We sell kitchenware through shops and want our own hand-pressed French press for about one litre of coffee or loose tea.
Customers break the glass more than anything else, so it has to take a spare glass they can buy anywhere.

1. Volume is 100,000 a year. Cost ex works is to stay under €6, glass included.
2. It brews 950 ml of water with 55 g of coarse coffee in one fill. The filter hangs clear of the water until pressed, and stays up by itself.
3. It takes the standard one-litre replacement glass: 99 ±0.5 mm outside, 95 ±0.5 mm bore, 189 mm high. The spout stands 12 mm proud, and its opening reaches 19 mm below the rim.
4. No grounds over 0.2 mm reach the cup, with any glass within those limits.
5. People press with up to 40 N. Nothing may yield at 1.5 times that.
6. It is carried and poured, full, by a handle that also holds 1.5 times the load. Four fingers need a space 75 mm long and 25 mm deep.
7. The spout's opening can be closed while the drink steeps. Open, it fills a 200 ml cup in 10 seconds.
8. The glass stays put when poured out at 120° of tilt, and takes at least 20 N to pull out, hot or cold. Glass and filter come out for washing without tools.
9. With the plunger down it is at most 250 mm high and 200 mm wide. Empty, it weighs at most 600 g.
10. It meets boiling water, coffee oils and daily hand washing, never a stove. Food contact follows EU 1935/2004 and 10/2011.
11. The maker is a general housewares factory with welding, die casting, press work, turning, milling, wire forming, plastics moulding, plating and painting. It buys glass, ceramics, rubber, wood, woven goods and standard hardware.

**Design reasoning**

## What one fill and one hand ask for

The bore's area is π × 47.5² = 7,088 mm². Water and coffee together take about 995 ml and stand 141 mm above the glass's floor. Wet grounds need up to 2.5 ml per gram, so 138 ml, or about 20 mm of height below the filter.

Load cases:
- **Pressing:** 40 N, checked at 60 N. Over the bore that is 40 / 7,088 = 5.6 kPa. A thumb on the knob's edge also bends the rod.
- **Lifting:** 0.56 kg of press plus about 1 kg of contents is 15 N, checked at 22.5 N. The fingers pull about 98 mm from the axis and the handle's roots are 125 mm apart, so one root pulls and the other pushes with 15 × 98 / 125 = 12 N.
- **Pouring out:** glass, plunger, lid and wet grounds weigh about 0.6 kg. At 120° of tilt they pull on the glass's hold with 0.6 × 9.81 × sin 30° = 3 N.

## A glass that varies by a millimetre

The tolerance on the glass settles most of the layout.

| Choice | Taken | Alternative | Why it loses |
|---|---|---|---|
| Holding the glass | plastic band that springs on four ribs | rigid band | bored for a 99.5 mm glass, it lets a 98.5 mm one rattle by 1 mm, before heat opens it |
| Sealing the filter | mesh edge pushed out by a ring of coiled wire | plate with a fixed edge | it must pass a 94.5 mm bore, so in a 95.5 mm one it leaves 0.5 mm a side |
| Closing the spout | lid turned half round | hinged flap | one more moulding, a pin and an assembly step against the €6 |
| Frame | one moulding with its handle | steel frame with a separate handle | several pieces and screws against the same €6 |
| Handle section | open channel, 3 mm walls | solid | the top arm would be 15.5 mm thick; cooling goes with thickness squared, so some 27 times longer |

## The frame as a spring

Cup, handle and band are one PP moulding, with 2.2 mm walls in cup and band. The cup's floor carries the glass. Four ribs in the band stand 0.9 mm into the nominal glass, and the band bends between them. A small glass gives back 0.25 mm. Heating by 40 K gives back 51 × 0.00015 × 40 = 0.3 mm. That leaves 0.35 mm of grip.

The ribs stand 28° and 125° either side of the spout. The front pair is close together to spare the 13 mm strip under the spout's notch, where the melt fronts meet. The cup is too stiff to grip, so its ribs clear the glass by 0.3 mm at the top and only guide it.

The handle is closed toward the fingers and open along its back, so it rinses and drains. A 40 mm hole in the floor lets a thumb push the glass out; it also drains the cup, with four slots.

## A lid that is also the shutter

The lid's skirt hangs 20 mm into the glass, past the spout's 19 mm opening. Its solid side faces the spout during steeping, and half a turn brings nine slots there. They total 262 mm², but only about 95 mm² face the opening directly. At 20 ml/s that means 210 mm/s, which needs about 6 mm of head with a flow coefficient of 0.6.

The knob stops on a guide at the lid's centre, so the lid carries the full push to the glass rim. Seven webs, 11.3 mm deep at the boss, take 5.7 N each over 43 mm. With the lid's top as a flange, that gives about 5.8 MPa at the boss. An eighth web would narrow the bays, and two webs would run into the slots.

The rod could run in the lid's own boss. A separate guide gives 20 mm of bearing instead of 14 mm, and can be polished while the lid stays matt.

## A filter that comes apart by hand

Woven mesh with 0.154 mm openings is clamped between two steel plates. The spiral plate backs it on the way down and the cross plate on the way up. A stem riveted to the cross plate centres the stack. The rod screws into the stem, and a knurled nut runs down onto the plates and locks the thread.

The rim spring has 72 turns, each through its own hole in the spiral plate, so it can't bunch up. Its free diameter is 96 mm. In a nominal glass it is squeezed 0.7 mm a side.

The rod is 4.5 mm wire, close to the pitch diameter of M5, so threads are rolled without turning. A 60 N push at the knob's edge, 12.25 mm off the axis, gives 735 N mm. With the push itself, the thread's 4.0 mm core sees about 120 MPa.

The stroke is 133 mm. Raised, the filter's lowest point hangs 14 mm above the drink. Pressed, the cross plate stops 22.7 mm above the glass's floor, with 158 ml below it for the grounds.

## Materials and processes at 100,000 a year

PP and 304 stainless stand boiling water, and both are sold in food-contact grades. The volume pays for moulds and press tools.

| Piece | Material | Process | What it asks of the shape |
|---|---|---|---|
| Frame | PP | injection mould parted on the handle's plane, long core, pad, one slide | 0.5° draft inside; floor slots in line with the ribs |
| Lid | PP | injection mould, one slide for the slots | drafted skirt, thin webs |
| Guide | PP | injection mould, polished, two jaws | barbs with a lead-in |
| Knob | PP | injection mould | hollow top to thin the head |
| Rod | 304 | wire cut, threads rolled | bore that passes the thread |
| Lock nut | 304 | turned from bar | recess from a stock drill |
| Stem | 304 | turned, then peened | spigot and shoulder |
| Spiral plate, 1.5 mm | 304 | blanked, dished, pierced | webs wider than the sheet is thick |
| Cross plate, 0.8 mm | 304 | blanked, rim raised, pierced | round window corners |
| Rim spring, 0.8 mm wire | 304 | coiled, wound into the plate | coil index 6 |

Bought parts are the glass, the cupped and hemmed mesh, and a standard M5 × 8 heat-set insert for the knob. The stainless pieces made here are passivated.

## Order of assembly

1. Rivet the stem into the cross plate.
2. Wind the spring through the spiral plate and tack-weld its ends together.
3. Lay mesh and spiral plate over the stem.
4. Run the nut up the rod, screw the rod into the stem and tighten the nut down.
5. Snap the guide into the lid and slide both down the rod.
6. Set the insert hot into the knob and screw the knob on with thread locker.
7. Push the glass into the frame, spout in the notch, then put in plunger and lid.

## Check against the brief

1. **Cost:** not costed. The one-piece frame, the lid as shutter and the channel handle serve it.
2. **Fill:** met, with 14 mm between drink and raised filter. Staying up is to be tested; I estimate friction at 2.5 times the plunger's 1.3 N.
3. **Standard glass:** met from 98.5 to 99.5 mm outside by the band, and in the smallest bore, 94.5 mm, by the 93.6 mm skirt. The cup's ribs leave the largest glass only 0.05 mm a side, and mouldings this wide vary by more, so the ribs must be set back further.
4. **Grounds:** met by size. Openings are 0.154 mm, and the largest bore leaves at most 0.05 mm a side at the mesh's edge. Pleats in the smallest bore are to be tested.
5. **60 N push:** met for the rod, at 120 MPa against the 160 MPa given below for hot 304. In the lid, webs 8.3 mm deep would see 13 MPa, fine cold, but hot PP keeps only a third to a half of its 30 MPa yield. At 11.3 mm they see 5.8 × 1.5 = 8.7 MPa, under 10 MPa, if the push is centred. At the knob's edge it can add 735 / (3.5 × 48.5) = 4.3 N to the worst web's 8.6 N, which makes 13 MPa. So webs and boss must be deeper, and the lid is to be tested hot. The spiral plate is to be tested too: without hoop support, 1 mm sheet would see about 260 MPa at the nut's edge, above annealed 304's yield. The dished rim lowers that, and the sheet is 1.5 mm: 260 / 1.5² = 116 MPa, under the 160 MPa or so that annealed 304 keeps near boiling. The rim outside the spring's holes is 1.65 mm wide, so it stays wider than the sheet is thick.
6. **Handle:** finger space is met, with 85 mm of straight grip and 31 mm at the narrowest. Strength is to be tested hot, since a broken handle scalds. A grip 8 mm deep at its foot would see about 16 MPa at 22.5 N, and hot PP keeps 10 to 15 MPa. The channel is 13 mm deep there, with the same 3 mm walls, which raises the section modulus from 77 to 205 mm³: 16 × 77 / 205 = 6 MPa. I estimate 7 MPa in the low arm.
7. **Spout:** closing is met, bar a gap round the skirt, 0.7 mm at its top and 0.9 mm at its foot in a nominal glass. Pouring rate is to be tested.
8. **Glass hold:** 20 N is met cold while the band is new, and missed hot. I estimate 30 to 58 N cold and 6 to 16 N hot, against the 3 N pull. A steel spring round the band, which heat doesn't slacken, must restore the 20 N. It has to press only behind the ribs, since the closed band would carry an even squeeze itself; its size and its way past the handle are to be worked out. Creep over many hot brews lowers the band's hold, cold too, so the spring must be sized for what a trial with the smallest glass leaves of it. Taking apart without tools is met as drawn, but the steel spring adds at least 20 − 6 = 14 N to the 58 N of a tight cold glass, so pulling that one out by hand is to be tried.
9. **Size and mass:** met, at 223 mm high, 177 mm wide and about 555 g with a 285 g glass. The thickest wall within the limits, 2.5 mm, would add some 64 g, so the order for glass must cap its mass. The steel spring under 8 and the lid's catch must stay within the 45 g left.
10. **Food contact:** to be tested for migration. The insert sits above the lid, out of the drink. PP and 304 stand hand washing; hot coffee oils can stain and swell PP, so a soak in them is to be tried too.
11. **Factory:** met by moulding, press work, turning, wire forming and welding, with glass, mesh and insert bought. Whether it can roll threads and passivate is to be asked.

One trade-off remains: the guide's draft opens the rod's play from 0.6 mm at the top to 0.95 mm at the foot.

The lid has no catch, so a finger holds the knob while pouring. If it slips, hot drink can scald, so the lid needs a catch on the band that holds it both shut and open. How the catch lets the lid off by hand, and how it leaves the mould, are to be worked out.

This catch and the steel spring under 8 aren't in the model below yet. Next:

1. Work out the catch and the steel spring, and draw them, with the lid's deeper webs and the cup's ribs set back.
2. Load both hot, and the lid, handle and spiral plate too; the model's release waits for all of them.
3. Cost the press with them.

design.py (build123d, millimetres) builds the pieces and their assembly, and ends with product, the parts list, where each made piece names the folder of its shop programs. Its other words: bodies: what moves as one, the first standing still; joins: how the copies of a body hold; joints: a tree, each at 0 in the pose drawn; holds_by: the pair that keeps a setting, or hand, or load; lifts_off: kept on by its weight, or free to be pulled out; flexible: thin and springy; stops: copies that meet at the end of a range; order: each copy with the way it comes from, and how far; show: about six seconds of the product at work; set: formed after fitting; in_place: wound, tied or threaded where it sits; yearly: how many are made in a year; spec: the ratings, loads, sizes and flows of such a product.

FILE: design.py
"""One-litre French press: a glass beaker in a moulded frame, with a shutter lid and a three-layer filter."""
from math import cos, hypot, pi, radians, sin, tan

from build123d import *


# Beaker
glass_r, glass_wall, glass_h = 49.5, 2, 189
glass_corner = 9
rim_round = 0.7
bore_r = glass_r - glass_wall
spout_x, spout_drop, spout_rise = 61.5, 11, 25  # tip from the axis, tip below the rim, angle of the keel
spout_lip, spout_shoulder = 1.5, 16
spout_flare, spout_r, spout_blend = 32, 4, 4

# Frame
wall, core_r, core_draft = 2.2, 50, 0.5
cup_h, band_z, frame_h = 54.5, 144, 189.5
edge_slope, edge_round, foot_round = 6, 0.5, 1.5
notch_w, notch_flare, notch_shoulder = 47, 24, 16
notch_r = 14
foot_h, foot_w, drain_d = 1.2, 2.5, 40
# The band holds the glass as a spring: it bends between its ribs, further than heat (0.3) and a small glass (0.25) let it back
rib_grip = 0.9  # the band's ribs are drawn free, this far into the glass
rib_play = 0.3  # the cup's ribs only guide the glass
rib_angles = (28, 125, -125, -28)  # from the spout; the front pair stands close, to spare the band under the notch
rib_w, rib_depth, rib_top, rib_lead = 0.8, 4, 172, 15
vent_r = 45  # inner end of the slot in the floor under each rib
floor_z = foot_h + wall
core_top = frame_h + 10

# Handle
handle_w = 18
handle_draft, back_round, front_round, root_blend = 1.5, 2, 3.5, 1.5
arm_top, arm_under, low_arm_slope = 175, 159.5, 25
arm_end = -46  # inside cup and band, before they are cored
back_x, back_lean, back_knee_z = -118.5, 12.8, 54.5
front_x, front_lean, front_knee_z = -100, 11.5, 62.5
back_radii, front_radii = (13, 14), (9, 6)  # shoulder, knee
# The handle is a channel, closed and round toward the fingers, and open along its back, where it rinses and drains
handle_wall, channel_draft, channel_corner, channel_round = 3, 0.5, 2, 0.8

# Lid, from the plane of the glass rim
lid_r, lid_edge_h, lid_h = 53, 8.5, 9.5
lid_wall, lid_draft, lid_round = 2.2, 1, 0.6
skirt_r, skirt_h, skirt_wall, skirt_draft = bore_r - 0.7, 20, 1.6, 0.7
seat_r = 49.2  # a flat land, from the skirt out to here, lies on the glass rim all round
slot_count, slot_w, slot_pitch = 9, 2, 4
slot_top, slot_bottom = -2, -17
boss_d, boss_h = 11.5, 14  # the webs are as deep as the boss, for the push on a hot lid
web_count, web_w = 7, 1  # with eight, two would run into the slots

# Guide
dome_d, dome_top_d, dome_h, dome_r = 14, 9, 3.5, 4.5
guide_bore, guide_mouth = 5.1, 5.45  # passes the rod's thread
shank_d, shank_play = 8, 0.25
barb, barb_h, barb_land = 0.5, 2.5, 0.5
slit_w, slit_root = 1.6, -2
guide_end = -boss_h - shank_play - barb_h

# Knob
knob_d, knob_h, head_h, knob_round = 24.5, 17.5, 7, 0.5
neck_d, neck_blend, knob_draft = 11.5, 5, 1
dish_d, dish_h = 21, 4  # a hollow for the thumb, which thins the head for moulding
insert_d, insert_h = 6, 8  # standard heat-set M5 insert
insert_room, insert_draft = 2, 0.5  # its hole runs on, to take the melt

# Rod, with M5 x 0.8 rolled on both ends
rod_d, rod_len, rod_chamfer = 4.5, 178, 0.5
thread_d, thread_pitch, tap_drill = 5, 0.8, 4.2
top_thread, low_thread = 9, 14  # with the nut at the lower one's end, the rod still clamps the filter
knob_grip, stem_grip = 7, 5.5  # lengths of thread engaged

# Stem and lock nut
stem_d, stem_h, stem_tap, stem_drill = 8, 11, 7, 8.5
spigot_d, peen_d, peen_h = 5, 7.4, 1
nut_d, nut_h, nut_round = 12, 17, 2
knurl_z, knurl_h, knurl_count, knurl_depth = 6, 9, 38, 0.3  # straight knurl for wet fingers
recess_d, recess_h = 8.3, 10.5  # clears the stem, so that the nut bears on the plates
drill_point, edge_break = 118, 0.3

# Filter, from the underside of the cross plate
cross_t, cross_r, dish_r, dish_angle = 0.8, 43, 38, 30
spoke_count, spoke_w, hub_r, window_r, window_corner = 3, 14, 15, 34, 4
mesh_t, mesh_h, mesh_corner, hem_h = 0.2, 12, 2.8, 2
mesh_r = bore_r + 0.2  # drawn into the glass, on which it presses
spiral_t, spiral_r, pan_r, flange_r = 1.5, 45.1, 34, 38.5
form_r = 2  # inside radius of the plates' bends
hole_count, hole_rings = 12, [(26, 11.5, 0), (16, 6, 15)]  # radius, diameter, first angle
wire_d, coil_d, coil_count, coil_z = 0.8, 4.8, 72, 8.5
coil_lean, coil_start, coil_gap = 15, 0.25, 0.01  # the wire's lean; turns from an eye to its start, and between its ends
coil_preload = 0.5  # the spring is drawn at its free size, this far into the mesh's edge
eye_d, eye_float = 2.1, 0.4  # the eyes stand inward of the wire, so that the ring can shrink
coil_r = mesh_r - mesh_t + coil_preload - wire_d / 2 - coil_d
eye_r = coil_r - eye_float
centre_hole, rivet_flats = stem_d + 0.2, spigot_d + 0.2
spiral_z = cross_t + mesh_t

# Heights, with the plunger down
rim_z = floor_z + glass_h
guide_z = rim_z + lid_h
knob_z = guide_z + dome_h
rod_z = knob_z + knob_grip - rod_len
filter_z = rod_z + stem_grip - stem_h - cross_t
stroke = round(rim_z - skirt_h - (filter_z + coil_z + (coil_d + wire_d) / 2), 1)


def slope(angle):
    return tan(radians(angle))


def inner_r(z):
    return core_r + z * slope(core_draft)


def outer_r(z):
    return inner_r(z) + wall


def on_wall(point):
    return abs(hypot(point.X, point.Y) - outer_r(point.Z)) < 0.1


def corners(sketch, *points):
    """The corners of a sketch that lie nearest to the given points."""
    return [sketch.vertices().sort_by_distance((*point, 0))[0] for point in points]


def handle_side(x, z, lean, knee_z, radii, rise=0):
    """What the handle's back or front encloses, seen from the side. Its shoulder is at x, z."""
    shoulder, knee = (x, z), (x + (z - knee_z) * slope(lean), knee_z)
    with BuildSketch() as side:
        Polygon(shoulder, knee, (0, knee_z + knee[0] * slope(low_arm_slope)), (0, z - x * slope(rise)), align=None)
        for point, radius in zip((shoulder, knee), radii):
            fillet(corners(side, point), radius)
    return side.sketch


def make_channel(grow=0):
    """The room in the handle's back. It narrows toward the jug, and its floor falls away from the band. grow widens it into the walls."""
    mouth = handle_w / 2 - handle_wall + grow
    far_x, near_x = back_x - 40, arm_end + 1
    with BuildPart() as channel:
        with BuildSketch(Plane.XY.offset(cup_h / 2)):
            half = [(x, mouth - (x - back_x) * slope(channel_draft)) for x in (far_x, near_x)]
            Polygon(*[(x, -y) for x, y in half], *half[::-1], align=None)
        extrude(amount=arm_top + 2 * root_blend - cup_h / 2)
        with BuildSketch(Plane.XZ):
            add(handle_side(front_x, arm_under, front_lean, front_knee_z, front_radii, channel_draft))
            offset(amount=handle_wall - grow)
        extrude(amount=handle_w, both=True, mode=Mode.SUBTRACT)
        fillet([edge for edge in channel.edges(Select.NEW) if edge.center().X < arm_end], channel_corner)
    return channel.part


def make_handle():
    with BuildPart() as handle:
        with BuildSketch(Plane.XZ):
            add(handle_side(back_x, arm_top, back_lean, back_knee_z, back_radii))
            add(handle_side(front_x, arm_under, front_lean, front_knee_z, front_radii), mode=Mode.SUBTRACT)
            split(bisect_by=Plane.YZ.offset(arm_end), keep=Keep.BOTTOM)
        extrude(amount=handle_w / 2, taper=handle_draft)
        cheek = handle.faces().sort_by(Axis.Y)[0]
        back, front = Wire.combine(cheek.edges().sort_by(Axis.X)[:-2]).sort_by(SortBy.LENGTH, reverse=True)
        fillet(back.edges(), back_round)
        fillet(front.edges(), front_round)
        mirror(about=Plane.XZ)
        add(make_channel(), mode=Mode.SUBTRACT)
        fillet([edge for edge in handle.edges(Select.NEW) if edge.center().X < arm_end - 1], channel_round)
    return handle.part


def rib_track(r, z0, z1):
    """The strip along which each rib runs, outward from r. Its sides have the core's draft."""
    low, high = [rib_w / 2 + (rib_top + rib_lead - z) * slope(core_draft) for z in (z0, z1)]
    with BuildPart() as track:
        with BuildSketch(Plane.YZ.offset(r)):
            Polygon((-low, z0), (low, z0), (high, z1), (-high, z1), align=None)
        extrude(amount=outer_r(z1) - r)
    return track.part


def at_each_rib(shape):
    with BuildPart() as ring:
        with Locations(*[Rotation(0, 0, angle) for angle in rib_angles]):
            add(shape)
    return ring.part


def make_ribs():
    """Ribs with a flat crest and a lead-in at the top, in line through band and cup."""
    crest = glass_r - rib_grip
    with BuildPart() as rib:
        add(rib_track(crest, floor_z, rib_top + rib_lead))
        split(bisect_by=Plane((crest, 0, rib_top), z_dir=(-rib_lead, 0, rib_depth)), keep=Keep.BOTTOM)
    return at_each_rib(rib.part)


def make_vents():
    """Slots that drain the floor's edge. They run on up the cup, and take its ribs back from the glass."""
    with BuildPart() as vent:
        add(rib_track(vent_r, -1, cup_h + 1))
        split(bisect_by=Plane((glass_r + rib_play, 0, cup_h), z_dir=(1, 0, slope(core_draft))), keep=Keep.BOTTOM)
    return at_each_rib(vent.part)


def make_core():
    """The room inside the frame."""
    with BuildPart() as core:
        with BuildSketch(Plane.XZ) as section:
            Polygon((0, floor_z), (inner_r(floor_z), floor_z), (inner_r(core_top), core_top), (0, core_top), align=None)
            fillet(corners(section, (inner_r(floor_z), floor_z)), wall / 2)
        revolve(axis=Axis.Z)
        add(make_ribs(), mode=Mode.SUBTRACT)
    return core.part


def make_notch():
    """The band's cut-out for the spout: a V with a round bottom and round shoulders."""
    half, top = notch_w / 2, frame_h + 0.3
    apex, shoulders = (0, top - half / slope(notch_flare)), [(half, top), (-half, top)]
    run_out = half + notch_shoulder
    with BuildPart() as cut:
        with BuildSketch(Plane.YZ) as vee:
            Polygon(apex, shoulders[0], (run_out, top), (run_out, core_top), (-run_out, core_top), (-run_out, top), shoulders[1], align=None)
            fillet(corners(vee, apex), notch_r)
            fillet(corners(vee, *shoulders), notch_shoulder)
        extrude(amount=spout_x)
    return cut.part


def make_frame_body():
    """The frame's outside: cup and band before they are cored, with the handle blended into both."""
    lip, foot_r = wall * slope(edge_slope), outer_r(0) - foot_w
    cup = [(outer_r(0), 0), (outer_r(cup_h), cup_h - lip)]
    band = [(outer_r(band_z), band_z + lip), (outer_r(frame_h), frame_h - lip)]
    with BuildPart() as body:
        with BuildSketch(Plane.XZ) as section:
            Polygon((drain_d / 2, foot_h), (foot_r - foot_h, foot_h), (foot_r, 0), *cup,
                    (inner_r(cup_h) - wall, cup_h + lip), (drain_d / 2 + cup_h * slope(1), cup_h + lip), align=None)
            Polygon((inner_r(band_z) - 2 * wall, band_z - 2 * lip), *band, (inner_r(frame_h) - 2 * wall, frame_h + 2 * lip), align=None)
            fillet(corners(section, cup[0]), foot_round)
            fillet(corners(section, cup[1], *band), edge_round)
        revolve(axis=Axis.Z)
        add(make_handle())
        fillet([edge for edge in body.edges(Select.NEW) if on_wall(edge @ 0.5)], root_blend)
    return body.part


def make_frame():
    with BuildPart() as frame:
        add(make_frame_body())
        add(make_core(), mode=Mode.SUBTRACT)
        add(make_notch(), mode=Mode.SUBTRACT)
        add(make_vents(), mode=Mode.SUBTRACT)
    return frame.part


def make_glass_body(inset):
    """The beaker as a solid that runs on above its rim; inset 0 is its outside."""
    run_on = 30
    keel = Plane((spout_x, 0, glass_h - spout_drop), (0, 1, 0), (1, 0, slope(spout_rise)))
    apex = spout_r - (spout_r - inset) / sin(radians(spout_flare))
    half = (run_on - apex) * slope(spout_flare)
    with BuildPart() as body:
        with Locations((0, 0, inset)):
            Cylinder(glass_r - inset, glass_h + run_on, rotation=(0, 0, 180), align=(Align.CENTER, Align.CENTER, Align.MIN))
        fillet(body.edges().sort_by(Axis.Z)[0], glass_corner - inset)
        # The spout is a rounded V along its keel
        with BuildSketch(keel.offset(5)) as vee:
            Polygon((0, apex), (half, run_on), (-half, run_on), align=None)
            fillet(corners(vee, (0, apex)), spout_r - inset)
        extrude(amount=-run_on)
        fillet([edge for edge in body.edges(Select.NEW) if edge.center().Z < glass_h + 5], spout_blend + inset)
    return body.part


def make_beaker():
    tip, shoulder = (spout_x, glass_h - spout_drop + spout_lip), (glass_r + 0.5, glass_h)
    with BuildPart() as beaker:
        add(make_glass_body(0))
        add(make_glass_body(glass_wall), mode=Mode.SUBTRACT)
        # The rim falls away to the spout's tip, and is melted round
        with BuildSketch(Plane.XZ) as side:
            Polygon((-spout_x, 0), (spout_x, 0), tip, shoulder, (-spout_x, glass_h), align=None)
            fillet(corners(side, shoulder), spout_shoulder)
            fillet(corners(side, tip), spout_lip)
        extrude(amount=spout_x, both=True, mode=Mode.INTERSECT)
        rim = [face for face in beaker.faces()
               if face.center().Z > glass_h - 1.5 * spout_drop and all(abs(face.normal_at(v).Y) < 1e-4 for v in face.vertices())]
        edges = [edge for face in rim for edge in face.edges()]
        fillet([edge for edge in edges if edges.count(edge) == 1], rim_round)
    return beaker.part


def make_slots():
    """The strainer slots of the lid's skirt."""
    with BuildPart() as slots:
        with BuildSketch(Plane.YZ.offset(lid_r)):
            with Locations((0, (slot_top + slot_bottom) / 2)):
                with GridLocations(slot_pitch, 0, slot_count, 1):
                    SlotOverall(slot_top - slot_bottom, slot_w, rotation=90)
        extrude(amount=-lid_r / 4)
    return slots.part


def make_lid(slotted=True):
    lean, taper = slope(lid_draft), slope(skirt_draft)
    under, boss_z = lid_edge_h - lid_wall, lid_h - boss_h
    rim_in, skirt_in, hole_r = lid_r - lid_wall, skirt_r - skirt_wall, (shank_d + shank_play) / 2
    rim = [(lid_r - lid_edge_h * lean, lid_edge_h), (lid_r, 0)]
    groove = [(rim_in - under * lean, under), (seat_r + under * lean, under)]
    seat = [(seat_r, 0), (skirt_r, 0)]
    skirt_end = [(skirt_r - skirt_h * taper, -skirt_h), (skirt_in + skirt_h * taper, -skirt_h)]
    ceiling = [(skirt_in - under * taper, under), (boss_d / 2 + boss_h * lean, lid_h - lid_wall)]
    with BuildPart() as lid:
        with BuildSketch(Plane.XZ) as section:
            Polygon((hole_r + boss_h * lean, lid_h), (dome_d / 2, lid_h), *rim, (rim_in, 0), *groove, *seat, *skirt_end, *ceiling,
                    (boss_d / 2, boss_z), (hole_r, boss_z), align=None)
            fillet(corners(section, *rim, *ceiling), lid_round)
            fillet(corners(section, *groove, seat[1], *skirt_end), edge_round)
        revolve(axis=Axis.Z)
        # Webs that carry the knob's push from the boss to the skirt
        web_in, web_out = boss_d / 2 - 0.5, skirt_in + 0.5
        with BuildSketch(Plane.XY.offset(boss_z + 0.5)):
            with PolarLocations((web_in + web_out) / 2, web_count, 180 / web_count):
                Rectangle(web_out - web_in, web_w)
        extrude(amount=boss_h - lid_wall, taper=-lid_draft)
        if slotted:
            add(make_slots(), mode=Mode.SUBTRACT)
    return lid.part


def make_slits():
    """Two crossed slits part the guide's shank into four fingers, which spring in to pass the lid's hole."""
    root = slit_w / 2 - (slit_root - guide_end) * slope(1)
    with BuildPart() as slits:
        for plane in (Plane.XZ, Plane.YZ):
            with BuildSketch(plane) as slit:
                Polygon((-slit_w / 2, guide_end), (slit_w / 2, guide_end), (root, slit_root), (-root, slit_root), align=None)
                fillet(slit.vertices().group_by(Axis.Y)[-1], edge_round)
            extrude(amount=dome_d / 2, both=True)
    return slits.part


def make_guide():
    shank_r, catch_z = shank_d / 2, guide_end + barb_h
    top, foot = (dome_top_d / 2, dome_h), (dome_d / 2, 0)
    with BuildPart() as guide:
        with BuildSketch(Plane.XZ):
            with BuildLine():
                RadiusArc(top, foot, dome_r)
                Polyline(foot, (shank_r, 0), (shank_r, catch_z), (shank_r + barb, catch_z), (shank_r + barb, catch_z - barb_land),
                         (shank_r - barb, guide_end), (guide_mouth / 2, guide_end), (guide_bore / 2, dome_h), top)
            make_face()
        revolve(axis=Axis.Z)
        add(make_slits(), mode=Mode.SUBTRACT)
    return guide.part


def make_knob():
    lean, neck_h, hole_h = slope(knob_draft), knob_h - head_h, insert_h + insert_room
    heel, throat = (neck_d / 2, 0), (neck_d / 2 + neck_h * lean, neck_h)
    head = [(knob_d / 2 - head_h * lean, neck_h), (knob_d / 2, knob_h)]
    hole_end = (insert_d / 2 - hole_h * slope(insert_draft), hole_h)
    with BuildPart() as knob:
        with BuildSketch(Plane.XZ) as section:
            Polygon((insert_d / 2, 0), heel, throat, *head, (0, knob_h), (0, hole_h), hole_end, align=None)
            with Locations((0, knob_h)):
                Ellipse(dish_d / 2, dish_h, mode=Mode.SUBTRACT)
            fillet(corners(section, throat), neck_blend)
            fillet(corners(section, heel, *head, hole_end, (dish_d / 2, knob_h)), knob_round)
        revolve(axis=Axis.Z)
    return knob.part


def make_insert():
    with BuildPart() as insert:
        with BuildSketch():
            Circle(insert_d / 2)
            Circle(thread_d / 2, mode=Mode.SUBTRACT)
        extrude(amount=-insert_h)
    return insert.part


def make_rod():
    with BuildPart() as rod:
        with BuildSketch():
            Circle(rod_d / 2)
        extrude(amount=rod_len)
        for z, length in ((0, low_thread), (rod_len - top_thread, top_thread)):
            with BuildSketch(Plane.XY.offset(z)):
                Circle(thread_d / 2)
            extrude(amount=length)
        levels = rod.edges().group_by(Axis.Z)
        chamfer(levels[0] + levels[-1], rod_chamfer)
    return rod.part


def make_rivet_hole():
    with BuildSketch() as hole:
        RegularPolygon(rivet_flats / 2, 6, major_radius=False)
        fillet(hole.vertices(), cross_t)
    return hole.sketch


def make_stem(peened=True):
    """The shoulder stands on the cross plate at z = 0. Peened, the spigot fills the plate's hexagon, so that it can't spin."""
    point = tap_drill / 2 / slope(drill_point / 2)
    upset = make_rivet_hole().area * cross_t + pi / 4 * peen_d ** 2 * peen_h
    end_z = -cross_t - peen_h if peened else -round(upset / (pi / 4 * spigot_d ** 2), 1)
    with BuildPart() as stem:
        with BuildSketch(Plane.XZ) as section:
            Polygon((0, end_z), (spigot_d / 2, end_z), (spigot_d / 2, 0), (stem_d / 2, 0), (stem_d / 2, stem_h),
                    (thread_d / 2, stem_h), (thread_d / 2, stem_h - stem_tap), (tap_drill / 2, stem_h - stem_tap),
                    (tap_drill / 2, stem_h - stem_drill), (0, stem_h - stem_drill - point), align=None)
            chamfer(corners(section, (stem_d / 2, stem_h)), edge_break)
            if peened:
                with Locations((0, end_z)):
                    Rectangle(peen_d / 2, peen_h, align=Align.MIN)
        revolve(axis=Axis.Z)
        if peened:
            extrude(make_rivet_hole(), amount=-cross_t)
    return stem.part


def make_lock_nut():
    point = (recess_d - thread_d) / 2 / slope(drill_point / 2)
    with BuildPart() as nut:
        with BuildSketch(Plane.XZ) as section:
            Polygon((recess_d / 2, 0), (nut_d / 2, 0), (nut_d / 2, nut_h), (thread_d / 2, nut_h),
                    (thread_d / 2, recess_h + point), (recess_d / 2, recess_h), align=None)
            fillet(corners(section, (nut_d / 2, nut_h)), nut_round)
            chamfer(corners(section, (nut_d / 2, 0)), edge_break)
        revolve(axis=Axis.Z)
        with BuildSketch(Plane.XY.offset(knurl_z)):
            with PolarLocations(nut_d / 2, knurl_count):
                RegularPolygon(knurl_depth, 4)
        extrude(amount=knurl_h, mode=Mode.SUBTRACT)
    return nut.part


def pressing(points, thickness, bend_r):
    """A round dish of even thickness. The points lie on its middle line; bend_r is the bends' inside radius."""
    with BuildLine() as middle:
        FilletPolyline(*points, radius=bend_r + thickness / 2)
    sides = [middle.wire().offset_2d(thickness / 2, side=side, closed=False) for side in (Side.LEFT, Side.RIGHT)]
    with BuildPart() as dish:
        with BuildSketch(Plane.XZ):
            with BuildLine():
                add(sides)
                for end in (points[0], points[-1]):
                    Line(*(corners(side, end)[0] for side in sides))
            make_face()
        revolve(axis=Axis.Z)
    return dish.part


def cross_dish(hole_r, rim_r):
    z = cross_t / 2
    return pressing([(hole_r, z), (dish_r, z), (rim_r, z + (rim_r - dish_r) * slope(dish_angle))], cross_t, form_r)


def make_windows():
    with BuildSketch() as windows:
        Circle(window_r)
        Circle(hub_r, mode=Mode.SUBTRACT)
        with PolarLocations(window_r, spoke_count):
            Rectangle(2 * window_r, spoke_w, mode=Mode.SUBTRACT)
        fillet(windows.vertices(), window_corner)
    return windows.sketch


def make_cross_plate():
    with BuildPart() as plate:
        add(cross_dish(0, bore_r))
        Cylinder(cross_r, 2 * mesh_h, mode=Mode.INTERSECT)
        extrude(make_windows(), amount=cross_t, mode=Mode.SUBTRACT)
        extrude(make_rivet_hole(), amount=cross_t, mode=Mode.SUBTRACT)
    return plate.part

def make_mesh():
    # Woven cloth of 100 wires an inch, open to the drink; its weave is left off
    z, r = cross_t + mesh_t / 2, mesh_r - mesh_t / 2
    knee = dish_r - spiral_z / 2 * slope(dish_angle / 2)
    with BuildPart() as mesh:
        add(pressing([(centre_hole / 2, z), (knee, z), (r, z + (r - knee) * slope(dish_angle)), (r, mesh_h - hem_h)], mesh_t, mesh_corner))
        # The cut edge is folded inward, as a hem
        with BuildSketch(Plane.XZ) as hem:
            with Locations((mesh_r, mesh_h)):
                Rectangle(2 * mesh_t, hem_h, align=Align.MAX)
            fillet(hem.vertices().group_by(Axis.Y)[-1], 0.75 * mesh_t)
        revolve(axis=Axis.Z)
    return mesh.part


def spiral_dish(hole_r, rim_r):
    z, top = spiral_t / 2, coil_z - spiral_z
    return pressing([(hole_r, z), (pan_r, z), (flange_r, top), (rim_r, top)], spiral_t, form_r)


def make_spiral_plate():
    with BuildPart() as plate:
        add(spiral_dish(centre_hole / 2, spiral_r))
        with BuildSketch():
            for radius, diameter, first in hole_rings:
                with PolarLocations(radius, hole_count, first):
                    Circle(diameter / 2)
            # One eye for each turn of the rim spring
            with PolarLocations(eye_r, coil_count):
                Circle(eye_d / 2)
        extrude(amount=coil_z, mode=Mode.SUBTRACT)
    return plate.part


def coil_point(turns):
    """A point of the rim spring's wire, which passes an eye at each whole turn."""
    round_ring, round_coil = 2 * pi * turns / coil_count, 2 * pi * turns
    r = coil_r + coil_d / 2 * (1 - cos(round_coil))
    return Vector(r * cos(round_ring), r * sin(round_ring), coil_d / 2 * sin(round_coil))

def make_rim_spring():
    """A coil closed into a ring, in quarter turns."""
    # Its ends meet at the top of a turn, clear of the plate, and are tack-welded there once it is wound in; drawn butted
    arcs, heading = [], Vector(1, slope(coil_lean), 0)
    for k in range(4 * coil_count):
        start, end = coil_start + k / 4, coil_start + min((k + 1) / 4, coil_count - coil_gap)
        arcs.append(Edge.make_tangent_arc(coil_point(start), heading, coil_point(end)))
        heading = arcs[-1] % 1
    with BuildPart() as spring:
        with BuildSketch(Plane(arcs[0] @ 0, z_dir=arcs[0] % 0)):
            Circle(wire_d / 2)
        sweep(path=Wire(arcs))
    return spring.part


if __name__ == "__main__":
    assembly = Compound(children=[
        Location((0, 0, 0)) * make_frame(),  # Frame-1
        Location((0, 0, floor_z)) * make_beaker(),  # Beaker-1
        Location((0, 0, rim_z)) * make_lid(),  # Lid-1
        Location((0, 0, guide_z)) * make_guide(),  # Guide-1
        Location((0, 0, knob_z)) * make_knob(),  # Knob-1
        Location((0, 0, knob_z), (180, 0, 0)) * make_insert(),  # Knob insert-1
        Location((0, 0, rod_z)) * make_rod(),  # Rod-1
        Location((0, 0, filter_z + spiral_z + spiral_t)) * make_lock_nut(),  # Lock nut-1
        Location((0, 0, filter_z + spiral_z)) * make_spiral_plate(),  # Spiral plate-1
        Location((0, 0, filter_z + coil_z)) * make_rim_spring(),  # Rim spring-1
        Location((0, 0, filter_z)) * make_mesh(),  # Mesh-1
        Location((0, 0, filter_z)) * make_cross_plate(),  # Cross plate-1
        Location((0, 0, filter_z + cross_t)) * make_stem(),  # Stem-1
    ])

steel = {"material": "stainless steel 304", "finish": "stainless steel"}
black = {"material": "PP", "finish": "#1c1b1d plastic"}
up = [0, 0, 1]


def thread(male, z0, z1):
    return {"male": male, "d": thread_d, "pitch": thread_pitch, "from": [0, 0, z0], "to": [0, 0, z1]}


product = {
    "name": "French press, 1 litre",
    "yearly": 100000,
    "pieces": {
        "Frame": {"folder": "frame", **black},
        "Beaker": {"bought": "borosilicate glass beaker 1 l, 99 x 189, with spout", "material": "glass", "finish": "clear", "grams": 285},
        "Lid": {"folder": "lid", **black},
        "Guide": {"folder": "guide", **black},
        "Knob": {"folder": "knob", **black},
        "Knob insert": {"bought": "INSERT M5x8"},
        "Rod": {"folder": "rod", **steel, "threads": [thread(True, 0, low_thread), thread(True, rod_len - top_thread, rod_len)]},
        "Lock nut": {"folder": "lock_nut", **steel, "threads": [thread(False, recess_h, nut_h)]},
        "Spiral plate": {"folder": "spiral_plate", **steel},
        "Rim spring": {"folder": "rim_spring", **steel, "flexible": True},
        "Mesh": {"bought": "French press filter screen for a 95 bore, cupped and hemmed, stainless 304, 100 mesh (0.154 openings)", **steel, "grams": 4, "flexible": True},
        "Cross plate": {"folder": "cross_plate", **steel},
        "Stem": {"folder": "stem", **steel, "set": True, "threads": [thread(False, stem_h - stem_tap, stem_h)]},
    },
    "bodies": {
        "jug": ["Frame-1", "Beaker-1"],
        "lid": ["Lid-1", "Guide-1"],
        "plunger": ["Knob-1", "Knob insert-1", "Rod-1", "Lock nut-1", "Spiral plate-1", "Rim spring-1", "Mesh-1", "Cross plate-1", "Stem-1"],
    },
    "joins": [
        ["Beaker-1", "Frame-1", "press"],  # four ribs on the springing band, from which the glass pulls out by hand
        ["Guide-1", "Lid-1", "snap"],
        ["Knob insert-1", "Knob-1", "press"],  # set hot, so that the plastic flows into its knurl
        ["Stem-1", "Cross plate-1", "stake"],
    ],
    "joints": [
        # The lid turns alone round the rod, while the glass holds the filter; lid and plunger lift out together
        {"name": "shutter", "type": "hinge", "on": "jug", "moves": "lid", "at": [0, 0, rim_z], "axis": up, "lifts_off": True},
        {"name": "plunge", "type": "turn-slide", "on": "lid", "moves": "plunger", "at": [0, 0, guide_z], "axis": up, "range": [0, stroke],
         "holds_by": ["Mesh-1", "Beaker-1"]},  # pressed together by the rim spring
    ],
    "stops": [
        {"joint": "plunge.slide", "at": 0, "between": ["Knob-1", "Guide-1"]},
        {"joint": "plunge.slide", "at": stroke, "between": ["Rim spring-1", "Lid-1"]},
    ],
    "order": [
        {"group": "cross", "steps": [{"put": ["Cross plate-1"]}, {"put": ["Stem-1"], "from": up, "travel": 15}]},
        {"group": "spiral", "steps": [{"put": ["Spiral plate-1"]}, {"put": ["Rim spring-1"], "in_place": "wound"}]},
        {"group": "rod", "steps": [{"put": ["Rod-1"]}, {"put": ["Lock nut-1"], "from": [0, 0, -1], "travel": 25}]},
        {"group": "lid", "steps": [{"put": ["Lid-1"]}, {"put": ["Guide-1"], "from": up, "travel": 20}]},
        {"group": "knob", "steps": [{"put": ["Knob-1"]}, {"put": ["Knob insert-1"], "from": [0, 0, -1], "travel": 15}]},
        {"group": "plunger", "steps": [
            {"put": ["@cross"]},
            {"put": ["Mesh-1"], "from": up, "travel": 25},
            {"put": ["@spiral"], "from": up, "travel": 25},
            {"put": ["@rod"], "from": up, "travel": 25},
            {"put": ["@lid"], "from": up, "travel": 50},
            {"put": ["@knob"], "from": up, "travel": 20}]},
        {"put": ["Frame-1"]},
        {"put": ["Beaker-1"], "from": up, "travel": 200},
        {"put": ["@plunger"], "from": up, "travel": 180},
    ],
    "show": [
        {"move": {"plunge.slide": stroke}, "seconds": 1.2},
        {"move": {"shutter": 180, "plunge.turn": -180}, "seconds": 1},
        {"move": {"plunge.slide": 0}, "seconds": 3, "steady": True},
        {"move": {"shutter": 0, "plunge.turn": 0}, "seconds": 1},
    ],
    "spec": {
        "size": [177, 108, 223],
        "grams": 555,
        "work": [{"drive": "plunge.slide", "by": "hand", "out": "plunge.slide", "travel": 130, "newtons": 40}],
        "loads": [{"on": "Knob-1", "newtons": 40, "way": [0, 0, -1]},
                  {"on": "Frame-1", "newtons": 15, "way": up, "at": [-98, 0, 130]}],
        "flows": [{"of": "hot water", "bar": 0, "in": [20, 0, 100], "out": [51, 0, 184], "open": {"shutter": 0}}],
    },
}
